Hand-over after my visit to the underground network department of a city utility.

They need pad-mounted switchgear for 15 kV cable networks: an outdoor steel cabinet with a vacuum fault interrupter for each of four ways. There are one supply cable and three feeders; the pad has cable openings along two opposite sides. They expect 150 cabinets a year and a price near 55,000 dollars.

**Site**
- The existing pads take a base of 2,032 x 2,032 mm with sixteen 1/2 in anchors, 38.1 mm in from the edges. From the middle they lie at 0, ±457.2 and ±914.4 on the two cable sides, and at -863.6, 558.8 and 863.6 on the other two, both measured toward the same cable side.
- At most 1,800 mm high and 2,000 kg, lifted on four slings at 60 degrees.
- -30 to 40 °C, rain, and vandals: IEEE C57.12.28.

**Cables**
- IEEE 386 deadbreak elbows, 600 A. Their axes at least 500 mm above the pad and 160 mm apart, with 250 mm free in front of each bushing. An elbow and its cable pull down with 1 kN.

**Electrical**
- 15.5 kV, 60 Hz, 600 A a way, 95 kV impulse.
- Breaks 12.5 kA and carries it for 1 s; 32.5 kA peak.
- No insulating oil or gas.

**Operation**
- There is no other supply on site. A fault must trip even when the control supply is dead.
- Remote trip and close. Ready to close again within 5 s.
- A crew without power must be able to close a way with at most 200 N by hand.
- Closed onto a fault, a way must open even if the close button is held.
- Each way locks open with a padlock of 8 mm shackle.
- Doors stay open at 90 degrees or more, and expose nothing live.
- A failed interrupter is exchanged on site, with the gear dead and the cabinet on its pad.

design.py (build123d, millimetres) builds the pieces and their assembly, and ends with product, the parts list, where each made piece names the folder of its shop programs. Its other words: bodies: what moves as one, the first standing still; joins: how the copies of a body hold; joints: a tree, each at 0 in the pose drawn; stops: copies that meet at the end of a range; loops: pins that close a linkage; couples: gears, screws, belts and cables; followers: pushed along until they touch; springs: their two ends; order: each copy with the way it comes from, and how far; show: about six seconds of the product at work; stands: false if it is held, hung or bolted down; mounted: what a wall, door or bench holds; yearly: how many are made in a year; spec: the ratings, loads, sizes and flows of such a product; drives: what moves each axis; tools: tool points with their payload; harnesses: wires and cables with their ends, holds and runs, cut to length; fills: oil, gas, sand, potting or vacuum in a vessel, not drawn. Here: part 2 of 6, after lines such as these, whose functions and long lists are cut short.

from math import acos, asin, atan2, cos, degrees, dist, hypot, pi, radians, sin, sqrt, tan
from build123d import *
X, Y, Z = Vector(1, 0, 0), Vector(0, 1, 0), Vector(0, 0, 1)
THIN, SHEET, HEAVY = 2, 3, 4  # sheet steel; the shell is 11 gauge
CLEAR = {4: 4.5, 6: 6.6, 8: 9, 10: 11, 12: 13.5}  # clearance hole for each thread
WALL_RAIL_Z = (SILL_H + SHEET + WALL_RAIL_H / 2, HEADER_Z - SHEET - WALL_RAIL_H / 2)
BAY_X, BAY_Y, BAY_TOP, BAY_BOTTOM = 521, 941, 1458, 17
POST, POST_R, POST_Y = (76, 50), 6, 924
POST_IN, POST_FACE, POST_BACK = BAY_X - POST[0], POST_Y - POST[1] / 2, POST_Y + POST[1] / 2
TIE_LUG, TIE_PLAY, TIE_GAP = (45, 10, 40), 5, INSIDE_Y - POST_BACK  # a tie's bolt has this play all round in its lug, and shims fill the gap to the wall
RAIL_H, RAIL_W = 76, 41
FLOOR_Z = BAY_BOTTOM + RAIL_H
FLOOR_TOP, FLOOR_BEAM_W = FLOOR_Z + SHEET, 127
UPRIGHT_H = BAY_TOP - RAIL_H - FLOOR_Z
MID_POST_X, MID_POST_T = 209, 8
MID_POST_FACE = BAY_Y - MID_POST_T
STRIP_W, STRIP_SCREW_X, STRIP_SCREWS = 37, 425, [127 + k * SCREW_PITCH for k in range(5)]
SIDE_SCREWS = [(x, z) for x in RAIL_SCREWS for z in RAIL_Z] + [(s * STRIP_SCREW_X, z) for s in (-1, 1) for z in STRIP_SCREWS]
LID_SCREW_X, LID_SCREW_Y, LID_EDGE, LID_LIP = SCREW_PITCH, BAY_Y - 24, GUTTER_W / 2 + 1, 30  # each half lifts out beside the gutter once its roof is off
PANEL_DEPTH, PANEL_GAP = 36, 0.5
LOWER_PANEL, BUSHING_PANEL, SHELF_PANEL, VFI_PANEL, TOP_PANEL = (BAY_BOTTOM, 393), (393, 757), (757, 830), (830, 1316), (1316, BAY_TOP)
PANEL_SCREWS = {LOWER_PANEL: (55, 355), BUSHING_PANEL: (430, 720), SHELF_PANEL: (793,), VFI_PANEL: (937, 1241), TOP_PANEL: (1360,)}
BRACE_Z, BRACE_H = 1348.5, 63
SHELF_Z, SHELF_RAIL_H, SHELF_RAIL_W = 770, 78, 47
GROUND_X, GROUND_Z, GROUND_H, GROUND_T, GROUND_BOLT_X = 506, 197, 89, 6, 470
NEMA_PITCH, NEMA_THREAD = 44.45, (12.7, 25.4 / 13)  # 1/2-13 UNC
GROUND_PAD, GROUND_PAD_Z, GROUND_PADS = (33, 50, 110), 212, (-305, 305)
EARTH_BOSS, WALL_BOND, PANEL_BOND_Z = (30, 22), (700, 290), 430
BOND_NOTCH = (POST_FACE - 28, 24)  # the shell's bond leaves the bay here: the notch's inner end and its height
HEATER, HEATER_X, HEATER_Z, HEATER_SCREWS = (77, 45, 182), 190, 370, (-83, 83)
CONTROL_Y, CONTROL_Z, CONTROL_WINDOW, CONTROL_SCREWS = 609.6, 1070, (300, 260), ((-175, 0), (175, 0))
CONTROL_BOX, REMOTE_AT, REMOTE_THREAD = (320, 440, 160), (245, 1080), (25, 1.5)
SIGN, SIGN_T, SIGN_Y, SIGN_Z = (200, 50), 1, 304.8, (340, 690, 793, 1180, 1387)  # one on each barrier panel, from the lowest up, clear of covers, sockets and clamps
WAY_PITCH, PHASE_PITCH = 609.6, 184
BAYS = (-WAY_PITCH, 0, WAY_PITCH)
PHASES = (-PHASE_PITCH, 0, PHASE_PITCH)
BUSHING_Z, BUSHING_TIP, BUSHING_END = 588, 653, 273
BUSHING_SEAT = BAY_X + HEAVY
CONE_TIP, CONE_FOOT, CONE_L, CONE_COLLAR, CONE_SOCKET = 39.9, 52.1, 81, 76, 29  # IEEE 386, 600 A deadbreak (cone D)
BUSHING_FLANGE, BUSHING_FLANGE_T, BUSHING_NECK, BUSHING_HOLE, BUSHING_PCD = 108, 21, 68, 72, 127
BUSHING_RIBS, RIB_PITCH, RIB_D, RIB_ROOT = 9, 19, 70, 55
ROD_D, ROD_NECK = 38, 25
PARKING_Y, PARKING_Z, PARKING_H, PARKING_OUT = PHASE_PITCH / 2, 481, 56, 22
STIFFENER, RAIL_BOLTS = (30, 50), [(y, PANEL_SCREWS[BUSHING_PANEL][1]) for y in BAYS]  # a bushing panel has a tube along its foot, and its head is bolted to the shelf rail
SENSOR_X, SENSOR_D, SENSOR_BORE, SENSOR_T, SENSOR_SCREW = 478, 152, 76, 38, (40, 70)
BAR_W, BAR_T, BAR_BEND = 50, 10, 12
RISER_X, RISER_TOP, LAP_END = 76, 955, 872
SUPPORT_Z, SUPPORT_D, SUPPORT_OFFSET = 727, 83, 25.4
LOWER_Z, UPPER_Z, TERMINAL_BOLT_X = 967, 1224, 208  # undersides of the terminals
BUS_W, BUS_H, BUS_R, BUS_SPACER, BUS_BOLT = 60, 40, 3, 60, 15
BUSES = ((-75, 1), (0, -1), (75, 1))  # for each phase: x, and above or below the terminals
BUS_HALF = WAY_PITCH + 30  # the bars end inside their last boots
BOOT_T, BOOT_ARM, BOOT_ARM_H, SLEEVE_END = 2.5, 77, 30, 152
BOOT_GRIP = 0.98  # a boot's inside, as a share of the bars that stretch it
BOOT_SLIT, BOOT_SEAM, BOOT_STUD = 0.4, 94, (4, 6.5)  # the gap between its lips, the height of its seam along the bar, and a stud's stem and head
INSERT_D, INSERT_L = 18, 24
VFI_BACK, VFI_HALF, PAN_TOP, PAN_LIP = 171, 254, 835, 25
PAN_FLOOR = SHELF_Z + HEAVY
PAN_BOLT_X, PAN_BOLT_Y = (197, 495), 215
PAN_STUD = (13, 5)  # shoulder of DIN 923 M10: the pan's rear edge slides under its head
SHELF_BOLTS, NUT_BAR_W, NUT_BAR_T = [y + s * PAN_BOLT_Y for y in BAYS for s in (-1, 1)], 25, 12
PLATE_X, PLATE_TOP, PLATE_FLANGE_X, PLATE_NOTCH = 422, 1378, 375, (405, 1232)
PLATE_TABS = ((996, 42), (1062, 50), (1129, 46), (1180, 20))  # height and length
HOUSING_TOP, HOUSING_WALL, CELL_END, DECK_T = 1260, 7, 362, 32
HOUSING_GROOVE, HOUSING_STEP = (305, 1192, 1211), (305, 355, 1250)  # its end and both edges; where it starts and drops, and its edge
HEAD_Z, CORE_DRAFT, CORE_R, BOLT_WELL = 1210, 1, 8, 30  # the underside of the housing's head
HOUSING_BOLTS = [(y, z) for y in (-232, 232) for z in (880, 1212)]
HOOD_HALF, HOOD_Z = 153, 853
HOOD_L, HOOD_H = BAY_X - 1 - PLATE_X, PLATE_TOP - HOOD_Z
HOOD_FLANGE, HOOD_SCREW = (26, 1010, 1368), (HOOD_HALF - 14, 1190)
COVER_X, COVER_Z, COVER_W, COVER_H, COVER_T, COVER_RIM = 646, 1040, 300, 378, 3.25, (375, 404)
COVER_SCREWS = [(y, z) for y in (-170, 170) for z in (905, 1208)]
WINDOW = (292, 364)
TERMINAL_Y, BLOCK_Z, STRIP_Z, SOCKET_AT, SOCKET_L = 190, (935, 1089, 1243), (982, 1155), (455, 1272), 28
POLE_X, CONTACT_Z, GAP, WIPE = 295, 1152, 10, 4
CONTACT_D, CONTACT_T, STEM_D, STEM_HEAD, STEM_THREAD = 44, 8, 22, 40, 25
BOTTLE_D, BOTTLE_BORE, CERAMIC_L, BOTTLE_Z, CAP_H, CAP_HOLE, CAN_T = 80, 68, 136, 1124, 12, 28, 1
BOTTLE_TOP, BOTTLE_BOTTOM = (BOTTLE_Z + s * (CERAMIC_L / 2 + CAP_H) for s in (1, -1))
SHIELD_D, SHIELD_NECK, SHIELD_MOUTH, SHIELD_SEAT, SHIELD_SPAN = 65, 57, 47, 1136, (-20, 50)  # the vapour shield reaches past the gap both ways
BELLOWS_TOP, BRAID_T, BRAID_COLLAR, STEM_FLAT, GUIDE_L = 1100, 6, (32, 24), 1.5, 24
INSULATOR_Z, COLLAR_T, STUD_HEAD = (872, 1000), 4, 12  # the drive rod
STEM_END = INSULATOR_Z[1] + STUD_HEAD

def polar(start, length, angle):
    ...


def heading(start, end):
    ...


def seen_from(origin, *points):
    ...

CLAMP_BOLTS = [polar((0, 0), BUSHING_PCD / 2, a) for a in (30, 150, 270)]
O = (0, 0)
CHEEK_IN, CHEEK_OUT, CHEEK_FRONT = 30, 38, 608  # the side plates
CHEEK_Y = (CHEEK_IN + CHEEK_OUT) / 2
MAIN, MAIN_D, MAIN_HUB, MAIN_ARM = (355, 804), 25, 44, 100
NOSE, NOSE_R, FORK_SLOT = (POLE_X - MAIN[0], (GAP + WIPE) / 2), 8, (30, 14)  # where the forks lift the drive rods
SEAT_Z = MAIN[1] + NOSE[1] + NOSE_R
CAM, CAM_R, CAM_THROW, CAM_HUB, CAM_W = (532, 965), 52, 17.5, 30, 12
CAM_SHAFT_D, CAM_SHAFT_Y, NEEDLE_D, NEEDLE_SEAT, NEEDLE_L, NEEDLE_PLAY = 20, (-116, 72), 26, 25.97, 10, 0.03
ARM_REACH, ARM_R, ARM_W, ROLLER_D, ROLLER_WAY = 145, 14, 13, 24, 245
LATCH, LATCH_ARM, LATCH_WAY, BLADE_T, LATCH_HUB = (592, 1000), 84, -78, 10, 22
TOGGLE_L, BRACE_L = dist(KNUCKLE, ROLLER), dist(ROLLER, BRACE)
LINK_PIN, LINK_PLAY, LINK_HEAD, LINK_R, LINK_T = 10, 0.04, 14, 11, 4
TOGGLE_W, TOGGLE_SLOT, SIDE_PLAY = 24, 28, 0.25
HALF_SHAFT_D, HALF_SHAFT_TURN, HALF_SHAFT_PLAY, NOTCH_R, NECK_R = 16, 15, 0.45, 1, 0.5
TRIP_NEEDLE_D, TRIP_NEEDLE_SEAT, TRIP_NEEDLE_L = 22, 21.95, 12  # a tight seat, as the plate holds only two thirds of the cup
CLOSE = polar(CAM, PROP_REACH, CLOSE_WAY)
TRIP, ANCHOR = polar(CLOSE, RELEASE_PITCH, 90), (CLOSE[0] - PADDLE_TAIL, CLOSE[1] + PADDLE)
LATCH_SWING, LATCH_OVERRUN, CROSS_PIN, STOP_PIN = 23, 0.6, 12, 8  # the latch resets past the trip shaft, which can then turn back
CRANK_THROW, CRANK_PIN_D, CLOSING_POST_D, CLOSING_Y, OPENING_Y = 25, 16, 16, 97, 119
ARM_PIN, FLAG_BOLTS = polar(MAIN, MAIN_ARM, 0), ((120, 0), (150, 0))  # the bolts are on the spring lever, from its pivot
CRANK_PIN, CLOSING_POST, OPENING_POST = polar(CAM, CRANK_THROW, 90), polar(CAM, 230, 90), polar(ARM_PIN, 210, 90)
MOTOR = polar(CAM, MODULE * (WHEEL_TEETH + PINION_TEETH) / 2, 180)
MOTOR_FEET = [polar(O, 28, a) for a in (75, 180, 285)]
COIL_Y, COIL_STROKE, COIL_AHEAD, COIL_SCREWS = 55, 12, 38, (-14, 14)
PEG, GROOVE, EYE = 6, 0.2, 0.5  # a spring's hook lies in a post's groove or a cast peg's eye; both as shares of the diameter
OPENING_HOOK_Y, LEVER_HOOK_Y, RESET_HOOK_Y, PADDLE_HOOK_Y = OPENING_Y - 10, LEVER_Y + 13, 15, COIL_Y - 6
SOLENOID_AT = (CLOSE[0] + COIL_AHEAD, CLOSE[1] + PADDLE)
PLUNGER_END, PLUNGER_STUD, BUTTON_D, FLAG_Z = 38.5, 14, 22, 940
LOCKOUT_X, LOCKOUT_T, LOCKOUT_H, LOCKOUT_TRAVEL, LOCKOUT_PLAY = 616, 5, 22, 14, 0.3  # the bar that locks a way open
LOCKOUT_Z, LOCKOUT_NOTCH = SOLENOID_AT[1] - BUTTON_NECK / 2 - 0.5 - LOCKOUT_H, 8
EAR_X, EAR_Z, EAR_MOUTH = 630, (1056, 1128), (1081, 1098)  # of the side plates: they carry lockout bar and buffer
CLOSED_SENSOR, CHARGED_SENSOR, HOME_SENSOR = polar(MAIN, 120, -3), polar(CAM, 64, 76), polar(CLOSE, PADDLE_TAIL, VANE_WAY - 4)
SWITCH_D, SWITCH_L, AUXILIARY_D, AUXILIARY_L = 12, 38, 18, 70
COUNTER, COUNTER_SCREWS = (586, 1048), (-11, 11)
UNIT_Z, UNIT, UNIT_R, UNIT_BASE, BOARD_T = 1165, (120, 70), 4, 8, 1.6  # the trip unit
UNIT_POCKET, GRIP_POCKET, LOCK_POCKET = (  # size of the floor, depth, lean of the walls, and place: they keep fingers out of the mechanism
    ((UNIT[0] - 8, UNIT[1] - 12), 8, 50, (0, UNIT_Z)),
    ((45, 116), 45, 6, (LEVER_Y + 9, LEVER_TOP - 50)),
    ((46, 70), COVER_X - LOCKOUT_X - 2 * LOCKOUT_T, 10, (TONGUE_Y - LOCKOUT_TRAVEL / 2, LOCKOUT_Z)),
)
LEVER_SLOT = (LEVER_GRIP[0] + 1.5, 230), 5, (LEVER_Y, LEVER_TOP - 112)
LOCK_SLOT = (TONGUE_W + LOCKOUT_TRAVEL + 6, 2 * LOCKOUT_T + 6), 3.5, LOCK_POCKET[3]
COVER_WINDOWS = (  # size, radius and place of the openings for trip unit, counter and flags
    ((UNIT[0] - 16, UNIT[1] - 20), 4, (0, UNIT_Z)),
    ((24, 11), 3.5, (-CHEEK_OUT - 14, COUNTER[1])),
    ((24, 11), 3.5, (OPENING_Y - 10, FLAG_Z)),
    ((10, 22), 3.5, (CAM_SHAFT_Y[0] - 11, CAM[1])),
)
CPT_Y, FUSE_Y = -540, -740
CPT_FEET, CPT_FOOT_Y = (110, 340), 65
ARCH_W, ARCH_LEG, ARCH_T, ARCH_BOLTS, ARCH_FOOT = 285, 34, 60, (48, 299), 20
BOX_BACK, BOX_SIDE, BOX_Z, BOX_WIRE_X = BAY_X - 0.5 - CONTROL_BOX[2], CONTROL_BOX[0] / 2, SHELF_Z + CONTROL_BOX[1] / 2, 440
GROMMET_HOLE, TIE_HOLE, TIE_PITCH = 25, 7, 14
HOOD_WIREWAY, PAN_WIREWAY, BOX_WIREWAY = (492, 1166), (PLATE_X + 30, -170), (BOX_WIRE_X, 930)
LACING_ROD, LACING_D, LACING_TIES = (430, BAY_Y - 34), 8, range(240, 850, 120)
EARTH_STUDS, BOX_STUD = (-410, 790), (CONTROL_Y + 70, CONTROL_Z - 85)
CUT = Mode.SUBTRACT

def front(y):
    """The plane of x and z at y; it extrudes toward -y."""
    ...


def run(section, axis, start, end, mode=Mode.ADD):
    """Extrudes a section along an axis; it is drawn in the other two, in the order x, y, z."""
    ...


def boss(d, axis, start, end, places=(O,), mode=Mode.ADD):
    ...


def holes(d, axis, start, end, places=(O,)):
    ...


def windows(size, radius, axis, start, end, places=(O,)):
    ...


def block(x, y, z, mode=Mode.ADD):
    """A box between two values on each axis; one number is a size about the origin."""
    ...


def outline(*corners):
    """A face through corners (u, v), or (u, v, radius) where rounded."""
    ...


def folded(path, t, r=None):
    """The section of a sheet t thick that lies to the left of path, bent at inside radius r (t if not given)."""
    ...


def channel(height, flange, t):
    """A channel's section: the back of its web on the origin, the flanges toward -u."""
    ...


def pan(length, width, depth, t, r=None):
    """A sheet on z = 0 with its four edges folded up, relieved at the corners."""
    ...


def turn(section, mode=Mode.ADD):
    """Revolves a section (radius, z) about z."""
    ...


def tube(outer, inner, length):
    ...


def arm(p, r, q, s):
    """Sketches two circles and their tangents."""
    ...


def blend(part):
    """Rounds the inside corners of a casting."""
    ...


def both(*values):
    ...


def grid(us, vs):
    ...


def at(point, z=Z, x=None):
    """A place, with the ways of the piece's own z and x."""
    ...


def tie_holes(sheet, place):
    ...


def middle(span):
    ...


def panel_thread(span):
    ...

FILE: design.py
def make_floor_tie():
    with BuildPart() as part:
        run(folded([(25, -40), (25, 0), (-25, 0), (-25, -40)], SHEET), "x", 0, BAY_X - RAIL_W - FLOOR_BEAM_W / 2)
    return part.part


def make_floor():
    with BuildPart() as part:
        block(2 * (BAY_X - 3 * SHEET), 2 * POST_FACE - 1, (0, SHEET))
        for s, y in grid((-1, 1), GROUND_PADS):  # these tabs close the lower panels' slots below the ground bus
            tab = [(s * POST_IN, 0), (s * BAY_X, 0), (s * BAY_X, GROUND_PAD_Z - GROUND_PAD[2] / 2 - 1 - FLOOR_Z)]
            run(folded(tab[::s], SHEET), "y", *(y + d for d in both(GROUND_PAD[1] / 2 + 8)))
        block(2 * POST_IN - 1, 2 * MID_POST_FACE - 1, (0, SHEET))
        holes(CLEAR[8], "z", 0, SHEET, grid(CPT_FEET, [CPT_Y + d for d in both(CPT_FOOT_Y)]) + grid(ARCH_BOLTS, [FUSE_Y]))
        holes(LACING_D, "z", 0, SHEET, [LACING_ROD])
        tie_holes("Floor", Pos(0, 0, FLOOR_Z))
    return part.part


def make_post_strip():
    with BuildPart() as part:
        block((-STRIP_W, 0), SHEET, (0, UPRIGHT_H))
        holes(6, "y", -SHEET, SHEET, grid([STRIP_SCREW_X - POST_IN], [z - FLOOR_Z for z in STRIP_SCREWS]))
    return part.part


def make_middle_post():
    with BuildPart() as part:
        block(POST[0], MID_POST_T, (0, UPRIGHT_H))
        holes(4, "y", -MID_POST_T, MID_POST_T, grid([HEATER_X - MID_POST_X], [HEATER_Z + d - FLOOR_Z for d in HEATER_SCREWS]))
    return part.part


def make_lacing_rod():  # the control wiring is tied to it
    with BuildPart() as part:
        boss(LACING_D, "z", 0, UPRIGHT_H)
    return part.part


def make_rear_shelf_rail():
    with BuildPart() as part:
        run(folded([(SHELF_RAIL_W, 0), O, (0, -SHELF_RAIL_H), (SHELF_RAIL_W, -SHELF_RAIL_H)], HEAVY), "y", -MID_POST_FACE, MID_POST_FACE)
        holes(CLEAR[10], "z", -HEAVY, 0, grid([PAN_BOLT_X[0] - VFI_BACK], SHELF_BOLTS))
        holes(CLEAR[10], "x", 0, HEAVY, grid([y + d for y in BAYS for d in PHASES], [SUPPORT_Z - SHELF_Z]))
    return part.part


def make_nut_bar():
    """Under a shelf rail, it gives the interrupters' bolts a full thread.."""
    with BuildPart() as part:
        block(NUT_BAR_W, 2 * SHELF_BOLTS[-1] + 40, (-NUT_BAR_T, 0))
        holes(10, "z", -NUT_BAR_T, 0, grid([0], SHELF_BOLTS))
    return part.part


def make_front_shelf_rail():
    """The current sensors hang on its lip."""
    lip, screw = SENSOR_X + HEAVY - BAY_X, BUSHING_Z + SENSOR_SCREW[1] - SHELF_Z
    with BuildPart() as part:
        run(folded([(lip, screw - 10), (lip, -SHELF_RAIL_H), (0, -SHELF_RAIL_H), O, (-SHELF_RAIL_W, 0)], HEAVY), "y", -POST_FACE, POST_FACE)
        holes(CLEAR[10], "z", -HEAVY, 0, grid([PAN_BOLT_X[1] - BAY_X], SHELF_BOLTS))
        holes(8, "x", -HEAVY, 0, seen_from((0, SHELF_Z), *RAIL_BOLTS))
        holes(CLEAR[6], "x", lip - HEAVY, lip, grid([y + p + d for y in BAYS for p in PHASES for d in both(SENSOR_SCREW[0])], [screw]))
    return part.part


def make_side_sheet():
    with BuildPart() as part:
        block(2 * (POST_IN - 2), (0, THIN), (0, BAY_TOP - BAY_BOTTOM))
        holes(8, "y", 0, THIN, seen_from((0, BAY_BOTTOM), *SIDE_SCREWS))
    return part.part


def make_bay_lid():
    with BuildPart() as part:
        run(folded([(LID_EDGE, LID_LIP), (LID_EDGE, 0), (BAY_X, 0)], THIN), "y", -POST_BACK, POST_BACK)
        holes(8, "z", 0, THIN, grid([LID_SCREW_X], both(LID_SCREW_Y)))
    return part.part


def barrier(span, t=SHEET, r=None):
    """A barrier panel between two heights, flanged toward the cable bay. Gives the height of its middle."""
    mid = middle(span)
    pan(2 * POST_BACK, span[1] - span[0] - PANEL_GAP, PANEL_DEPTH, t, r)
    holes(panel_thread(span) + 2, "z", 0, t, grid(both(POST_Y), [z - mid for z in PANEL_SCREWS[span]]))
    for z in WALL_RAIL_Z:
        if span[0] < z < span[1]:
            windows((POST[1] + 4, TIE_LUG[2] + 2 * TIE_PLAY), 2, "z", 0, PANEL_DEPTH, grid(both(POST_BACK), [z - mid]))  # the panel comes off past the ties and their bolts
    return mid


def make_lower_panel():
    """Its slots are open to the edge, so that it comes off with every earth lead in place."""
    (notch, height), pad_top = BOND_NOTCH, GROUND_PAD_Z + GROUND_PAD[2] / 2 + 1
    with BuildPart() as part:
        mid = barrier(LOWER_PANEL)
        windows((GROUND_PAD[1] + 2, 2 * pad_top), 1, "z", 0, PANEL_DEPTH, grid(GROUND_PADS, [-mid]))
        windows((2 * (POST_BACK - notch), height), 8, "z", 0, PANEL_DEPTH, [(-POST_BACK, WALL_BOND[1] - mid)])
    return part.part


def make_bushing_panel(ways):
    with BuildPart() as part:
        mid = barrier(BUSHING_PANEL, HEAVY, 5)
        bushings = grid([y + d for y in ways for d in PHASES], [BUSHING_Z - mid])
        holes(BUSHING_HOLE, "z", 0, HEAVY, bushings)
        holes(8, "z", 0, HEAVY, [(y + u, z + v) for y, z in bushings for u, v in CLAMP_BOLTS])
        holes(10, "z", 0, HEAVY, seen_from((0, mid), *RAIL_BOLTS))
    return part.part


def make_panel_stiffener():
    with BuildPart() as part:
        with BuildSketch() as section:
            RectangleRounded(*STIFFENER, POST_R)
            RectangleRounded(STIFFENER[0] - 2 * HEAVY, STIFFENER[1] - 2 * HEAVY, POST_R - HEAVY, mode=CUT)
        run(section.sketch, "y", *both(POST_FACE - 4))
    return part.part


def make_shelf_panel():
    with BuildPart() as part:
        barrier(SHELF_PANEL)
    return part.part


def make_vfi_panel(ways):
    with BuildPart() as part:
        mid = barrier(VFI_PANEL)
        windows(WINDOW, 3, "z", 0, SHEET, grid(ways, [COVER_Z - mid]))
        holes(6, "z", 0, SHEET, [(y + u, z - mid) for y in ways for u, z in COVER_SCREWS])
        holes(REMOTE_THREAD[0], "z", 0, SHEET, [(y + REMOTE_AT[0], REMOTE_AT[1] - mid) for y in ways])
        if CONTROL_Y not in ways:
            windows(CONTROL_WINDOW, 6, "z", 0, SHEET, [(CONTROL_Y, CONTROL_Z - mid)])
            holes(6, "z", 0, SHEET, [(CONTROL_Y + u, CONTROL_Z + v - mid) for u, v in CONTROL_SCREWS])
    return part.part


def make_top_panel():
    with BuildPart() as part:
        barrier(TOP_PANEL)
    return part.part


def make_panel_brace():
    with BuildPart() as part:
        run(channel(BRACE_H, RAIL_W, SHEET), "y", 10 - POST_FACE, POST_FACE - 10)
    return part.part


def make_parking_stand(ways):
    """An angle under the bushings, with a slot beside each for the standoff on which its elbow is parked."""
    slots = [y + d + PARKING_Y for y in ways for d in PHASES]
    with BuildPart() as part:
        run(folded([(-PARKING_OUT, -PARKING_H / 2), (0, -PARKING_H / 2), (0, PARKING_H / 2)], HEAVY, 5), "y", slots[0] - 27, slots[-1] + 27)
        windows((14, 76), 6, "x", -HEAVY, 0, grid(slots, [PARKING_H / 2]))
    return part.part


def make_ground_bus():
    back = POST_IN - GROUND_X
    with BuildPart() as part:
        run(folded([(back, -POST_FACE), (0, -POST_FACE), (0, POST_FACE), (back, POST_FACE)], GROUND_T, 8), "z", -GROUND_H / 2, GROUND_H / 2)
        holes(13, "y", -POST_FACE, POST_FACE, grid([GROUND_BOLT_X - GROUND_X], both(NEMA_PITCH / 2)))
        holes(CLEAR[10], "x", -GROUND_T, 0, grid(GROUND_PADS, [GROUND_PAD_Z - GROUND_Z]))
        holes(CLEAR[8], "x", -GROUND_T, 0, grid(EARTH_STUDS, [0]))
    return part.part


def make_ground_pad():
    t, width, height = GROUND_PAD
    with BuildPart() as part:
        block((0, t), width, height)
        holes(NEMA_THREAD[0], "x", 0, t, grid([0], both(NEMA_PITCH / 2)))  # NEMA two-hole pad, tapped
        holes(10, "x", 0, 26)
    return part.part


def make_control_box():
    with BuildPart() as part:
        pan(*CONTROL_BOX, THIN)
        holes(GROMMET_HOLE, "x", -BOX_SIDE, BOX_SIDE, [(BOX_WIREWAY[1] - BOX_Z, BOX_WIREWAY[0] - BOX_BACK)])
        holes(CLEAR[8], "z", 0, THIN, seen_from((CONTROL_Y, BOX_Z), BOX_STUD))
        tie_holes("Control box", at((BOX_BACK, CONTROL_Y, BOX_Z), X))
    return part.part


def make_control_cover():
    with BuildPart() as part:
        with BuildSketch():
            RectangleRounded(CONTROL_WINDOW[0] + 80, CONTROL_WINDOW[1] + 30, 8)
        extrude(amount=SHEET)
        holes(8, "z", 0, SHEET, CONTROL_SCREWS)
    return part.part


def make_warning_sign():
    with BuildPart() as part:
        with BuildSketch():
            RectangleRounded(*SIGN, 4)
        extrude(amount=SIGN_T)
    return part.part


# ---- Main circuit. A bushing's pieces lie along z, with their origin on the panel.
TIP_Z = BUSHING_TIP - BUSHING_SEAT
SCREEN = ((28, -55, 0.9), (30, -55, 0.9), (30, 0), (BUSHING_FLANGE / 2, 0), (BUSHING_FLANGE / 2, 3), (28, 3))
CONDUCTOR = ((0, RISER_X - BUSHING_SEAT), (ROD_D / 2, RISER_X - BUSHING_SEAT), (ROD_D / 2, -80), (ROD_NECK / 2, -62), (ROD_NECK / 2, TIP_Z), (0, TIP_Z))


def make_bushing():
    end, foot, root, rib = BUSHING_END - BUSHING_SEAT, TIP_Z - CONE_L, RIB_ROOT / 2, RIB_D / 2
    ribs = [p for k in range(BUSHING_RIBS) for z in [end + 7 + k * RIB_PITCH] for p in ((root, z - 5.5), (rib, z - 2.5, 2), (rib, z + 2.5, 2), (root, z + 5.5))]
    neck = [(root, -80), (BUSHING_NECK / 2, -76), (BUSHING_NECK / 2, 0), (BUSHING_FLANGE / 2, 0), (BUSHING_FLANGE / 2, BUSHING_FLANGE_T)]
    collar = [(44, BUSHING_FLANGE_T), (44, 29), (CONE_COLLAR / 2, 34), (CONE_COLLAR / 2, foot, 2)]
    with BuildPart() as part:
        turn(outline((0, end), (root, end), *ribs, *neck, *collar, (CONE_FOOT / 2, foot), (CONE_TIP / 2, TIP_Z, 1.5), (0, TIP_Z)))
        turn(outline(*CONDUCTOR), CUT)
        turn(outline(*SCREEN), CUT)
    return part.part


def make_bushing_rod():
    end = RISER_X - BUSHING_SEAT
    with BuildPart() as part:
        turn(outline(*CONDUCTOR))
        holes(16, "z", TIP_Z - CONE_SOCKET - 3.5, TIP_Z)  # for the elbow's stud, with room for the tap
        holes(12, "z", end, end + 26)
    return part.part


def make_bushing_screen():
    with BuildPart() as part:
        turn(outline(*SCREEN))
    return part.part


def make_bushing_clamp():
    with BuildPart() as part:
        with BuildSketch():
            Circle(58)
            for bolt in CLAMP_BOLTS:
                arm(O, 45, bolt, 12)
        extrude(amount=HEAVY)
        holes(89, "z", 0, HEAVY)
        holes(CLEAR[8], "z", 0, HEAVY, CLAMP_BOLTS)
    return part.part


def make_current_sensor():
    with BuildPart() as part:
        with BuildSketch():
            Circle(SENSOR_D / 2)
            with Locations((0, 40)):
                RectangleRounded(104, 80, 6)
        extrude(amount=-SENSOR_T)
        holes(SENSOR_BORE, "z", -SENSOR_T, 0)
        holes(6, "z", -12, 0, grid(both(SENSOR_SCREW[0]), SENSOR_SCREW[1:]))
    return part.part


def make_riser():
    """Its lap is induction brazed to the lower terminal, and both are then coated as one: nothing bare faces the pan or the way behind."""
    with BuildPart() as part:
        block((-BAR_T, 0), BAR_W, (-BAR_W / 2, RISER_TOP - BUSHING_Z))
        fillet(part.edges().filter_by(Axis.X), 8)
        holes(CLEAR[12], "x", -BAR_T, 0)
        holes(CLEAR[10], "x", -BAR_T, 0, [(0, SUPPORT_Z + SUPPORT_OFFSET - BUSHING_Z)])
    return part.part


def make_support_insulator():
    length, r = VFI_BACK - RISER_X, SUPPORT_D / 2
    with BuildPart() as part:
        turn(outline(O, (r, 0, 3), (r, length - 22), (r + 3, length - 19), (r + 3, length, 2), (0, length)))
        holes(INSERT_D, "z", 0, INSERT_L, [(0, SUPPORT_OFFSET)])
        holes(INSERT_D, "z", length - INSERT_L, length)
    return part.part


def press_studs(seam, places):
    """Moulded on one lip of a boot, they button through the holes in the other."""
    (stem, head), outside = BOOT_STUD, BOOT_T + 0.1
    with Locations(seam), Locations(*places):
        Cylinder(stem / 2 + 0.1, outside, align=(Align.CENTER, Align.CENTER, Align.MIN), mode=CUT)
        with Locations((0, 0, outside)):
            Cylinder(stem / 2, outside + BOOT_SLIT, align=(Align.CENTER, Align.CENTER, Align.MAX))
            Cone(head / 2, stem / 2 - 0.5, BOOT_T, align=(Align.CENTER, Align.CENTER, Align.MIN))


def make_corner_boot():
    """It is opened along its web, laid round the joint and buttoned shut; its neck is stretched on the rod."""
    def shape(wall):
        return outline((wall - 25, wall - 31, 6 - wall), (52 - wall, wall - 31), (52 - wall, 24 - wall), (10 - wall, 24 - wall), (10 - wall, 64 - wall), (wall - 25, 64 - wall, 6 - wall))

    half = BAR_W / 2 + BOOT_T
    with BuildPart() as part:
        run(shape(0), "y", -half, half)
        run(outline((8, 22), (48, 22), (48, 58, 34), (8, 58)), "y", -BOOT_T, BOOT_T)
        run(shape(BOOT_T), "y", *both(BAR_W / 2), CUT)
        block((-BAR_T, 0), BAR_W, (0, 64), CUT)
        holes(BOOT_GRIP * ROD_D, "x", 0, 52)
        block((0, 52), BOOT_SLIT, (0, 64), CUT)  # from mouth to mouth
        press_studs(Plane.XZ, [(20, 47), (37, 35)])
    return part.part


def make_bus_bar():
    with BuildPart() as part:
        block(BUS_W, 2 * BUS_HALF, BUS_H)
        fillet(part.edges().filter_by(Axis.Y), BUS_R)
        holes(12, "z", -BUS_H, BUS_H, grid(both(BUS_BOLT), BAYS))  # tapped M12
    return part.part


def make_bus_spacer():
    with BuildPart() as part:
        block(BUS_W, BAR_W, BUS_SPACER)
        holes(CLEAR[12], "z", -BUS_SPACER, BUS_SPACER, grid(both(BUS_BOLT), [0]))
    return part.part


def make_bus_boot(shut=0):
    """Round terminal, spacer, bar and bolts; the origin is in the middle of the terminals' joint. At a bar's end, its side toward -y (-1) or +y (1) is shut.

    Two seams join all its mouths, so that it wraps round the bolted joint: one runs under the terminals and up its side, the other along the bar.
    """
    bar, hem = BAR_T / 2 + BUS_SPACER, BOOT_ARM_H / 2 + 4
    keel = [(BOOT_ARM, -hem, 2), (48, -hem, 2), (48, -33, 4)]
    mouths = tuple(s * (BOOT_T if s == shut else 42 + BOOT_T) for s in (-1, 1))
    with BuildPart() as part:
        side = [(-30, BOOT_SEAM), (-79, BOOT_SEAM), (-79, 36, 4), (-36, 36), (-36, hem), (-BOOT_ARM, hem, 2)]
        run(outline(*side, *((-x, z, r) for x, z, r in keel), *keel[::-1], (BOOT_ARM, 0), (-30, 0)), "y", -BOOT_T, BOOT_T)  # the lips that are buttoned together
        block((-79, -55), mouths, (BOOT_SEAM - BOOT_T, BOOT_SEAM + BOOT_T))
        for wall, mode in ((BOOT_T, Mode.ADD), (0, CUT)):
            half, sides = BOOT_GRIP * BUS_W / 2 + wall, both(BOOT_GRIP * BAR_W / 2 + wall)
            run(outline((-half, -27 - wall, 2 + wall), (half, -27 - wall, 2 + wall), (half, bar), (-half, bar)), "y", *sides, mode)
            run(outline((-55 - wall, bar - 8 - wall, 2 + wall), (half, bar - 8 - wall), (half, 131 + wall, 2 + wall), (-55 - wall, 131 + wall, 2 + wall)), "y", -42 - wall, 42 + wall, mode)
            with BuildSketch() as arms:
                RectangleRounded(2 * (BOOT_ARM - BOOT_T + wall), BOOT_ARM_H - 2 * (BOOT_T - wall), 2 + wall)
            run(arms.sketch, "y", *sides, mode)
        with Locations((0, 0, bar + BUS_H / 2)):
            block(BOOT_GRIP * BUS_W, tuple(s * BAR_W * (s != shut) for s in (-1, 1)), BOOT_GRIP * BUS_H, CUT)
        block(2 * BOOT_ARM, BOOT_GRIP * BAR_W, BOOT_GRIP * BAR_T, CUT)
        block(2 * BOOT_ARM, BOOT_SLIT, (-BOOT_ARM, 0), CUT)
        block((-79, 0), BOOT_SLIT, (0, BOOT_SEAM), CUT)
        block((-79, 0), mouths, (BOOT_SEAM - BOOT_SLIT / 2, BOOT_SEAM + BOOT_SLIT / 2), CUT)
        press_studs(Plane.XZ, grid([-69], (50, 66, 82)) + grid(both(40), [-24]))
        press_studs(Plane.XY.offset(BOOT_SEAM), [(-69, s * y) for s, y in grid((-1, 1), (12, 34)) if s != shut])
    return part.part


# ---- Interrupter: frame, housing and cover
def make_vfi_pan():
    height, length = PAN_TOP - SHELF_Z, BAY_X - 1 - VFI_BACK
    with BuildPart() as part:
        edge = [(VFI_HALF, 0), (VFI_HALF, height), (VFI_HALF - PAN_LIP, height)]
        run(folded([(-y, z) for y, z in reversed(edge)] + edge, HEAVY), "x", 0, length)
        holes(32, "y", -VFI_HALF, VFI_HALF, seen_from((VFI_BACK, SHELF_Z), MAIN))  # bush seats
        windows((24, 10), 4, "y", -VFI_HALF, VFI_HALF, [(275, 36)])  # for lifting hooks
        holes(10, "y", -VFI_HALF, VFI_HALF, [(14, 36)])
        holes(CLEAR[10], "z", 0, HEAVY, grid([PAN_BOLT_X[1] - VFI_BACK], both(PAN_BOLT_Y)))
        windows((2 * (PAN_BOLT_X[0] - VFI_BACK + 10), PAN_STUD[0] + 1), 6, "z", 0, HEAVY, grid([0], both(PAN_BOLT_Y)))
        holes(36, "z", 0, HEAVY, grid([POLE_X - VFI_BACK], PHASES))  # a socket reaches the wipe nuts
        holes(GROMMET_HOLE, "z", 0, HEAVY, seen_from((VFI_BACK, 0), PAN_WIREWAY))  # for the sensors' leads
        tie_holes("VFI pan", Pos(VFI_BACK, 0, SHELF_Z))
    return part.part


def make_back_plate():
    height, flanged, reach = PLATE_TOP - PAN_TOP, HOUSING_TOP - PAN_TOP, PLATE_FLANGE_X - PLATE_X
    with BuildPart() as part:
        run(channel(2 * VFI_HALF, -reach, HEAVY), "z", 0, flanged)
        block((-HEAVY, 0), 2 * VFI_HALF - 6 * HEAVY, (flanged, height))
        for s in (-1, 1):
            for z, length in PLATE_TABS:  # they locate the pole housing
                block((reach - 14, reach), (s * VFI_HALF, s * (VFI_HALF - HEAVY)), (z - PAN_TOP - length / 2, z - PAN_TOP + length / 2))
        block((reach, PLATE_NOTCH[0] - PLATE_X), 2 * VFI_HALF, (PLATE_NOTCH[1] - PAN_TOP, flanged), CUT)
        windows((24, 16), 4, "x", -HEAVY, 0)  # the main lever rises here
        holes(CLEAR[10], "x", -HEAVY, 0, seen_from((0, PAN_TOP), *HOUSING_BOLTS))
        holes(6, "x", -HEAVY, 0, grid(both(HOOD_SCREW[0]), [HOOD_SCREW[1] - PAN_TOP]))
        holes(25, "x", -HEAVY, 0, grid(both(200), [height - 35]))  # lifting holes
        tie_holes("Back plate", Pos(PLATE_X, 0, PAN_TOP))
    return part.part


def hood_relief():
    """Clears the top panel's brace."""
    block((HOOD_L - RAIL_W - 2, HOOD_L), 2 * HOOD_HALF, (BRACE_Z - BRACE_H / 2 - 2 - HOOD_Z, HOOD_H), CUT)


def hood_flange(s):
    """The wall at s * HOOD_HALF is folded inward and screwed to the back plate.."""
    width, start, end = HOOD_FLANGE
    run(folded([(HOOD_L / 2, s * HOOD_HALF), (0, s * HOOD_HALF), (0, s * (HOOD_HALF - width))][::s], THIN), "z", start - HOOD_Z, end - HOOD_Z)
    holes(CLEAR[6], "x", 0, THIN, [(s * HOOD_SCREW[0], HOOD_SCREW[1] - HOOD_Z)])


def make_mechanism_hood():
    socket = seen_from((PLATE_X, HOOD_Z), SOCKET_AT)[0]
    with BuildPart() as part:
        run(folded([(HOOD_HALF, 0), (HOOD_HALF, HOOD_H), (-HOOD_HALF, HOOD_H)], THIN), "x", 2 * THIN, HOOD_L)
        hood_flange(1)
        hood_relief()
        holes(40, "y", 0, HOOD_HALF, [socket])
        holes(4, "y", 0, HOOD_HALF, [polar(socket, 33, a) for a in (45, 225)])
        tie_holes("Mechanism hood", Pos(PLATE_X, 0, HOOD_Z))
    return part.part


def make_hood_side():
    with BuildPart() as part:
        block((2 * THIN, HOOD_L), (-HOOD_HALF, THIN - HOOD_HALF), (0, HOOD_H - THIN))
        hood_flange(-1)
        hood_relief()
        holes(GROMMET_HOLE, "y", -HOOD_HALF, 0, seen_from((PLATE_X, HOOD_Z), HOOD_WIREWAY))
        tie_holes("Hood side", Pos(PLATE_X, 0, HOOD_Z))
    return part.part


def side_plate():
    """What both side plates share. The origin is on the main shaft, in the middle of the plate."""
    t = CHEEK_OUT - CHEEK_IN
    (low, high), (horn, lintel), back, fore, seat = EAR_Z, EAR_MOUTH, LOCKOUT_X - LOCKOUT_PLAY, LOCKOUT_X + LOCKOUT_T + LOCKOUT_PLAY, LOCKOUT_Z + LOCKOUT_NOTCH - 0.2
    cradle = ((EAR_X, horn), (fore, horn), (fore, seat), (back, seat), (back, lintel), (EAR_X, lintel))
    ear = ((CHEEK_FRONT, low), (EAR_X, low), *cradle, (EAR_X, high), (CHEEK_FRONT, high))
    rim = ((322, PAN_FLOOR), (515, PAN_FLOOR), (515, 868), (560, 868), (CHEEK_FRONT, 938), *ear, (CHEEK_FRONT, 1214), (PLATE_X, 1214), (PLATE_X, PAN_TOP - 2), (322, PAN_TOP - 2))
    run(outline(*seen_from(MAIN, *rim)), "y", -t / 2, t / 2)
    plate_holes({32: [MAIN], NEEDLE_SEAT: [CAM], TRIP_NEEDLE_SEAT: [TRIP], HALF_SHAFT_D: [CLOSE, CLOSING_POST], CROSS_PIN: [LATCH, OPENING_POST], STOP_PIN: [ANCHOR]})
    plate_holes({CLEAR[4]: [polar(SOLENOID_AT, d, 0) for d in COIL_SCREWS]})
    holes(4, "x", CHEEK_FRONT - MAIN[0] - 14, CHEEK_FRONT - MAIN[0], [(0, UNIT_Z - MAIN[1])])


def plate_holes(by_size):
    for d, places in by_size.items():
        holes(d, "y", -CHEEK_OUT, CHEEK_OUT, seen_from(MAIN, *places))


def make_motor_side_plate():
    with BuildPart() as part:
        side_plate()
        plate_holes({CLEAR[6]: [(MOTOR[0] + u, MOTOR[1] + v) for u, v in MOTOR_FEET], CLEAR[4]: [polar(COUNTER, d, 0) for d in COUNTER_SCREWS]})
        tie_holes("Motor side plate", Pos(MAIN[0], -CHEEK_Y, MAIN[1]))
    return part.part


def make_spring_side_plate():
    with BuildPart() as part:
        side_plate()
        plate_holes({SWITCH_D: [HOME_SENSOR, CHARGED_SENSOR], AUXILIARY_D: [CLOSED_SENSOR]})  # tapped with a pitch of 1
        tie_holes("Spring side plate", Pos(MAIN[0], CHEEK_Y, MAIN[1]))
    return part.part


def make_pole_housing():
    """Three cells, open to the back, under a solid head. The upper terminals are cast into the head, which takes the contact force straight above each bottle."""
    length, height, half = PLATE_X - HEAVY - VFI_BACK, HOUSING_TOP - PAN_TOP, VFI_HALF - HEAVY - 0.5
    cell, deck, head, upper = CELL_END - VFI_BACK, LOWER_Z - PAN_TOP, HEAD_Z - PAN_TOP, UPPER_Z - PAN_TOP
    bolts, poles, rear = seen_from((0, PAN_TOP), *HOUSING_BOLTS), grid([POLE_X - VFI_BACK], PHASES), half - 2
    edges = sorted(both(rear - HOUSING_WALL, (PHASE_PITCH + HOUSING_WALL) / 2, (PHASE_PITCH - HOUSING_WALL) / 2))  # of the cells' mouths
    (groove, low, high), (start, drop, edge) = HOUSING_GROOVE, HOUSING_STEP
    reliefs = [(VFI_BACK, low), (groove, low), (groove, high), (VFI_BACK, high)], [(start, HOUSING_TOP), (start, edge), (drop, edge), (drop, PLATE_NOTCH[1]), (PLATE_X, PLATE_NOTCH[1]), (PLATE_X, HOUSING_TOP)]
    terminals = [make_upper_terminal(phase) for phase in range(len(PHASES))]
    with BuildPart() as part:
        flank = [(0, rear), (cell + 10, half), (length - 6, half - 0.5), (length - 6, half - HOUSING_WALL), (cell + 10, half - HOUSING_WALL - 1)]
        run(outline(*((x, -y) for x, y in flank), *flank[::-1]), "z", 0, height)
        with BuildSketch(Plane.YZ) as mouths:
            for (y0, y1), (z0, z1) in grid(zip(edges[::2], edges[1::2]), ((-20, deck - DECK_T), (deck + 3, head))):
                with Locations(((y0 + y1) / 2, (z0 + z1) / 2)):
                    RectangleRounded(y1 - y0, z1 - z0, CORE_R)
        extrude(mouths.sketch, amount=cell, taper=CORE_DRAFT, mode=CUT)
        for y in PHASES:
            block((0, POLE_X - VFI_BACK), (y - BAR_W / 2 - 3, y + BAR_W / 2 + 3), (deck, deck + 10), CUT)  # the lower terminal slides in on this seat
        for d, floor, mouth in ((60, deck + 10, deck - DECK_T - 5), (STEM_HEAD + 3, upper, head - 5), (BOLT_WELL, upper, height)):  # drive rod, fixed stem and its bolt
            with BuildSketch(Plane.XY.offset(floor)) as pins, Locations(*poles):
                Circle(d / 2)
            extrude(pins.sketch, amount=mouth - floor, taper=-CORE_DRAFT, mode=CUT)
        add([Pos(*pole, upper) * terminal for pole, terminal in zip(poles, terminals)], mode=CUT)
        holes(INSERT_D, "z", deck - INSERT_L, deck, grid([TERMINAL_BOLT_X - VFI_BACK], PHASES))
        with BuildSketch(Plane.YZ.offset(cell + 10)) as feet, Locations(*bolts):
            Circle(15)
        extrude(feet.sketch, amount=length - cell - 10, taper=1.5)
        holes(INSERT_D, "x", length - INSERT_L, length, bolts)
        for relief, s in grid(reliefs, (-1, 1)):
            run(outline(*seen_from((VFI_BACK, PAN_TOP), *relief)), "y", s * (rear - 1.5), s * half, CUT)
    return part.part


def make_threaded_insert():  # knurled, tapped M10
    with BuildPart() as part:
        boss(INSERT_D, "z", -INSERT_L, 0)
        holes(10, "z", 2 - INSERT_L, 0)
    return part.part


def cover_body(wall):
    depth, w, h = COVER_X - BAY_X - SHEET, COVER_W / 2 - wall, COVER_H / 2
    with BuildSketch() as side:
        add(outline((-18, -h - 1), (depth - 14, 6 - h, 12), (depth, 50 - h, 100), (depth, h - 50, 100), (depth - 14, h - 6, 12), (-18, h + 1)))
        if wall:
            offset(amount=-wall)
        split(bisect_by=Plane.YZ)
    with BuildPart() as body:
        run(side.sketch, "y", -COVER_W, COVER_W)
        for s in (-1, 1):
            run(outline((0, s * w), (COVER_W, s * (w - 16)), (COVER_W, s * COVER_W), (0, s * COVER_W)), "z", -COVER_H, COVER_H, CUT)
        fillet([e for e in body.edges() if e.center().X > 1 and abs(e.center().Y) > 1], 11 - wall)
        for size, sunk, lean, (y, z) in (UNIT_POCKET, GRIP_POCKET, LOCK_POCKET):
            for rise in (-wall, sunk + 1):
                grown = wall / cos(radians(lean)) + rise * tan(radians(lean))
                with BuildSketch(Plane.YZ.offset(depth - sunk + rise)), Locations((y, z - COVER_Z)):
                    RectangleRounded(size[0] + 2 * grown, size[1] + 2 * grown, 7 + grown)
            loft(ruled=True, mode=CUT)
            if lean < 45:  # the steep pockets are rounded at floor and rim
                floor, *_, rim = body.edges(Select.LAST).group_by(Axis.X, tol_digits=2)
                fillet(rim, COVER_T + 1 - wall)
                fillet(floor, 2 + wall)
    return body.part

def make_vfi_cover():
    depth = COVER_X - BAY_X - SHEET
    face = ("x", depth - GRIP_POCKET[1] - COVER_T, depth)
    with BuildPart() as part:
        with BuildSketch(Plane.YZ):
            RectangleRounded(*COVER_RIM, 10)
        extrude(amount=COVER_T)
        add(cover_body(0))
        fillet(part.faces().filter_by(Axis.X).sort_by(Axis.X)[1].inner_wires()[0].edges(), 1.5)
        add(cover_body(COVER_T), mode=CUT)
        holes(8, "x", 0, COVER_T, seen_from((0, COVER_Z), *COVER_SCREWS))
        holes(BUTTON_D + 3, *face, grid(both(COIL_Y), [SOLENOID_AT[1] - COVER_Z]))
        for size, radius, place in (*COVER_WINDOWS, LEVER_SLOT, LOCK_SLOT):
            windows(size, radius, *face, seen_from((0, COVER_Z), place))
    return part.part


# ---- Interrupter: poles
def make_contact():
    """The slots drive the arc round the rim."""
    with BuildPart() as part:
        turn(outline((0, 1), (7, 1), (8, 0), (CONTACT_D / 2, 0, 2), (CONTACT_D / 2, CONTACT_T, 2), (STEM_D / 2, CONTACT_T), (STEM_D / 2, CONTACT_T - 2), (0, CONTACT_T - 2)))
        with BuildSketch():
            for way in range(0, 360, 90):
                start = polar(O, 14, way)
                arm(start, 1.25, polar(start, 18, way + 65), 1.25)
        extrude(amount=CONTACT_T, mode=CUT)
    return part.part


def make_fixed_stem():
    cap, top = BOTTLE_TOP - CONTACT_Z, UPPER_Z - CONTACT_Z
    with BuildPart() as part:
        turn(outline((0, CONTACT_T - 2), (STEM_D / 2, CONTACT_T - 2), (STEM_D / 2, cap - 4), (CAP_HOLE / 2, cap - 4), (CAP_HOLE / 2, cap), (STEM_HEAD / 2, cap), (STEM_HEAD / 2, top, 1), (0, top)))
        holes(10, "z", top - STEM_THREAD - 1, top)
    return part.part


def make_moving_stem():
    collar, end = BELLOWS_TOP + CAN_T - CONTACT_Z, STEM_END - CONTACT_Z
    with BuildPart() as part:
        boss(STEM_D, "z", end, 2 - CONTACT_T)
        boss(30, "z", collar, collar + 5)
        block((STEM_D / 2 - STEM_FLAT, STEM_D), STEM_D, (end, collar - 15), CUT)  # the guide holds it by this flat, so the bellows isn't twisted
        holes(10, "z", end, end + STEM_THREAD + 5)  # long, as brazing leaves the copper soft
    return part.part


def make_ceramic_tube():
    """The vapour shield's shoulder is brazed on the rib inside it."""
    bore, rib, cone = BOTTLE_BORE / 2, SHIELD_NECK / 2 + 1, SHIELD_SEAT - BOTTLE_BOTTOM - CAP_H - SHIELD_D / 2
    with BuildPart() as part:
        turn(outline((bore, 0), (BOTTLE_D / 2, 0), (BOTTLE_D / 2, CERAMIC_L), (bore, CERAMIC_L), (bore, cone + bore), (rib, cone + rib), (rib, cone + rib - 4), (bore, cone + 2 * rib - bore - 4)))
    return part.part


def make_end_cap():
    with BuildPart() as part:
        turn(folded([(CAP_HOLE / 2, CAP_H - CAN_T), (30, CAP_H - CAN_T), (30, 0), (BOTTLE_D / 2, 0)], CAN_T, 2.5))
    return part.part


def make_vapour_shield():
    """Drawn as it is spun, bottom up, about its shoulder."""
    (floor, rim), r, neck = SHIELD_SPAN, SHIELD_D / 2, SHIELD_NECK / 2
    with BuildPart() as part:
        turn(folded([(r, -rim), (r, 0), (neck, r - neck), (neck, -floor), (SHIELD_MOUTH / 2, -floor)], CAN_T, 2.5))
    return part.part


def make_bellows_shield():
    with BuildPart() as part:
        turn(folded([(STEM_D / 2, 0), (25, 0), (25, -20)], CAN_T, 2.5))
    return part.part


def make_bellows():
    return tube(44, 32, BELLOWS_TOP - BOTTLE_BOTTOM - CAN_T)


def stem_section(play):
    with BuildSketch() as section:
        Circle(STEM_D / 2 + play)
        with Locations((STEM_D - STEM_FLAT + play, 0)):
            Rectangle(STEM_D, STEM_D, mode=CUT)
    return section.sketch


def make_stem_guide():
    """Its short land runs on the stem and its flat; the rest is drawn clear."""
    with BuildPart() as part:
        turn(outline((0, -3), (22, -3), (22, 0), (CAP_HOLE / 2 - 0.05, 0), (CAP_HOLE / 2 - 0.3, GUIDE_L), (0, GUIDE_L)))
        extrude(stem_section(0.1), amount=-3, mode=CUT)
        extrude(stem_section(0.1), amount=GUIDE_L, taper=-0.6, mode=CUT)
    return part.part


def make_braid():
    """Its collar is swaged onto the stem in a press, over a threaded mandrel, before the bottle goes into its cell."""
    rise, bolt, (collar, height) = STEM_END - LOWER_Z - BAR_T, TERMINAL_BOLT_X - POLE_X, BRAID_COLLAR
    with BuildPart() as part:
        run(folded([(bolt - 16, 0), (-62, 0), (-62, rise + 19), (-36, rise + 19), (-36, rise), (18, rise)], BRAID_T), "y", -BAR_W / 2, BAR_W / 2)
        boss(collar, "z", rise, rise + height)
        holes(CLEAR[10], "z", 0, BRAID_T, [(bolt, 0)])
        run(stem_section(0), "z", rise, rise + height, CUT)
    return part.part


def make_drive_insulator():
    length = INSULATOR_Z[1] - INSULATOR_Z[0]
    sheds = [p for z in range(16, length, 24) for p in ((17, z - 5, 2), (27, z - 2, 1.5), (27, z + 2, 1.5), (17, z + 5, 2))]
    with BuildPart() as part:
        turn(outline((0, 0), (17, 0), *sheds, (17, length), (0, length)))
        turn(outline(*stud_anchor(0, 1), (0, 0)), CUT)
        turn(outline(*stud_anchor(length, -1), (0, length)), CUT)
    return part.part


def stud_anchor(z, way):
    """The bulb by which a stud holds in the resin."""
    return [(0, z + way * 28), (8, z + way * 28, 4), (8, z + way * 14), (6, z + way * 12), (6, z)]


def make_stem_stud():
    """Its head bears on the stem's end. It carries no current, so the rod is run in by hand, with thread-locking compound."""
    tip = STEM_END + STEM_THREAD - INSULATOR_Z[1]
    with BuildPart() as part:
        turn(outline(*stud_anchor(0, -1), (STEM_D / 2, 0), (STEM_D / 2, STUD_HEAD), (5, STUD_HEAD), (5, tip), (0, tip)))
    return part.part


def make_spring_stud():
    end = SEAT_Z - 2 * NOSE_R - WIPE - 14 - INSULATOR_Z[0]
    with BuildPart() as part:
        turn(outline(*stud_anchor(0, 1), (17, 0), (17, -COLLAR_T), (10, -COLLAR_T), (10, -10), (6, -10), (6, end), (0, end)))
    return part.part


def make_spring_seat():
    with BuildPart() as part:
        boss(34, "z", 0, COLLAR_T)
        boss(20, "z", COLLAR_T, 20)
        holes(12.1, "z", 0, 20)
    return part.part


def make_contact_spring():  # 780 N as the contacts touch, 1,220 N closed
    return tube(32, 21, INSULATOR_Z[0] - SEAT_Z - 2 * COLLAR_T)


def make_lower_terminal():
    with BuildPart() as part:
        run(folded([(TERMINAL_BOLT_X + 25 - RISER_X, BAR_T), (0, BAR_T), (0, LAP_END - LOWER_Z)], BAR_T, BAR_BEND), "y", -BAR_W / 2, BAR_W / 2)
        holes(CLEAR[12], "z", 0, BAR_T, [(TERMINAL_BOLT_X - RISER_X, 0)])  # for M10, with play for the interrupter's place on its shelf
    return part.part


def make_upper_terminal(phase):
    end = BUSES[phase][0] - POLE_X
    with BuildPart() as part:
        block((end + 0.5, 25), BAR_W, (0, BAR_T))
        fillet(part.edges().filter_by(Axis.Z).group_by(Axis.X)[-1], 12)
        holes(CLEAR[10], "z", 0, BAR_T, [O, (TERMINAL_BOLT_X - POLE_X, 0)])  # the resin keys into the second
        holes(CLEAR[12], "z", 0, BAR_T, [(end + BUS_BOLT, 0)])
    return part.part


def make_sleeve(phase):
    length = SLEEVE_END - BUSES[phase][0] - BOOT_ARM
    with BuildPart() as part:
        with BuildSketch(Plane.YZ):
            RectangleRounded(BAR_W + 2 * BOOT_T, BAR_T + 2 * BOOT_T, BOOT_T)
            Rectangle(BAR_W, BAR_T, mode=CUT)
        extrude(amount=-length)
    return part.part


# ---- Interrupter: mechanism. Shafts run along y, and each lever's origin is on its pivot.
def shaft(d, start, end, grooves=()):
    """A chamfered round bar; a spring's hook lies in each groove."""
    waists = [(d / 2 - depth, y + s * (1.5 + GROOVE * d - depth)) for y in grooves for s, depth in ((-1, 0), (-1, GROOVE * d), (1, GROOVE * d), (1, 0))]
    revolve(outline((0, start), (d / 2 - 0.8, start), (d / 2, start + 0.8), *waists, (d / 2, end - 0.8), (d / 2 - 0.8, end), (0, end)), Axis.Y)


def spring_peg(d, place, root, hook, way):
    """A cast peg from y = root; its eye at y = hook lies across the way of the spring."""
    boss(d, "y", *sorted((root, hook + (1 if hook > root else -1) * (EYE * d + 2))), [place])
    with Locations(Pos(spot(place, hook)) * Rot(0, -way, 0)):
        Cylinder(EYE * d / 2, d, mode=CUT)


def shaft_head(d, head, root, end):
    """A head on a shaft of diameter d, whose journal ends at root; its neck is rounded for the quench."""
    face = root + (NECK_R if end > root else -NECK_R)
    revolve(outline((0, root), (d / 2, root), (d / 2, face, NECK_R), (head / 2, face), (head / 2, end), (0, end)), Axis.Y)


def make_main_shaft():
    with BuildPart() as part:
        shaft(MAIN_D - 0.04, -VFI_HALF - 5, VFI_HALF + 5)
        holes(8, "z", -MAIN_D, MAIN_D, grid([0], (*PHASES, OPENING_Y - 7)))
    return part.part


def fork():
    """Two round noses that lie between a drive rod's spring seat and its wipe nut."""
    way = heading(O, NOSE)
    neck = polar(NOSE, -19, way)
    with BuildSketch() as prong:
        add(outline(*(polar(p, w, way + 90) for p, w in ((O, 18), (neck, 5), (NOSE, 5), (NOSE, -5), (neck, -5), (O, -18)))))
        with Locations(NOSE):
            Circle(NOSE_R)
    run(prong.sketch, "y", -13, 13)
    windows(FORK_SLOT, 5, "z", -MAIN_HUB, MAIN_HUB, [(NOSE[0] - 3, 0)])


def main_hub(start, end):
    boss(MAIN_HUB, "y", start, end)
    holes(MAIN_D, "y", start, end)
    holes(8, "z", -MAIN_HUB, MAIN_HUB, [(0, (start + end) / 2)])


def make_pole_lever():
    with BuildPart() as part:
        fork()
        main_hub(-13, 13)
    return part.part


def make_main_lever():
    """The middle pole's fork, and the arm that the toggle pushes down."""
    with BuildPart() as part:
        with BuildSketch(front(ARM_W / 2)):
            arm(O, ARM_R, (ARM_REACH, 0), ARM_R)
        extrude(amount=ARM_W)
        fork()
        main_hub(4 - CHEEK_IN, CHEEK_IN - 4)
        holes(LINK_PIN - 0.02, "y", -ARM_W, ARM_W, [(ARM_REACH, 0)])
        blend(part)
    return part.part


def make_spring_lever():
    with BuildPart() as part:
        with BuildSketch(front(5)):
            arm(O, 16, (MAIN_ARM - 25, 0), 10)
            arm((MAIN_ARM - 25, 0), 10, FLAG_BOLTS[1], 10)
        extrude(amount=10)
        main_hub(-19, 5)
        spring_peg(CROSS_PIN, (MAIN_ARM, 0), 0, OPENING_HOOK_Y - OPENING_Y, 90)
        blend(part)
        holes(6, "y", -5, 5, FLAG_BOLTS)  # tapped M6
    return part.part


def make_position_flag():
    """Its face moves behind the cover's window: closed above, open below. It is light and deep, as it shares the main shaft's jolts."""
    face, top, low, neck = COVER_X - 18 - MAIN[0], FLAG_Z + 14 - MAIN[1], 63, FLAG_BOLTS[1][0] + 10
    bend, rim = face - 10, face - 14
    with BuildPart() as part:
        run(outline((MAIN_ARM + 8, -10), (neck, -10, 10), (neck, low, 14), (bend, low), (bend, top), (rim, top), (rim, low + 30, 25), (MAIN_ARM + 38, low + 40, 40)), "y", 0, THIN)
        run(folded([(face, -28), (face, THIN), (bend, THIN)], THIN), "z", low, top)
        holes(CLEAR[6], "y", 0, THIN, FLAG_BOLTS)
    return part.part


def make_toggle_link():
    """A strut, forked over the main lever at one end and over the roller at the other: 1,970 N closed."""
    ends = grid(both(TOGGLE_L / 2), [0])
    with BuildPart() as part:
        with BuildSketch(front(TOGGLE_W / 2)):
            SlotCenterToCenter(TOGGLE_L, 2 * LINK_R)
        extrude(amount=TOGGLE_W)
        windows((2 * TOGGLE_SLOT, ARM_W + 2 * SIDE_PLAY), 2, "z", -LINK_R, LINK_R, ends)
        holes(LINK_PIN + 0.05, "y", -TOGGLE_W, TOGGLE_W, ends)
    return part.part


def make_brace_link():
    """A pair of these ties the toggle's knee to the trip latch: 870 N closed."""
    with BuildPart() as part:
        with BuildSketch():
            SlotCenterToCenter(BRACE_L, 2 * LINK_R)
        extrude(amount=LINK_T)
        holes(LINK_PIN, "z", 0, LINK_T, grid(both(BRACE_L / 2), [0]))
    return part.part
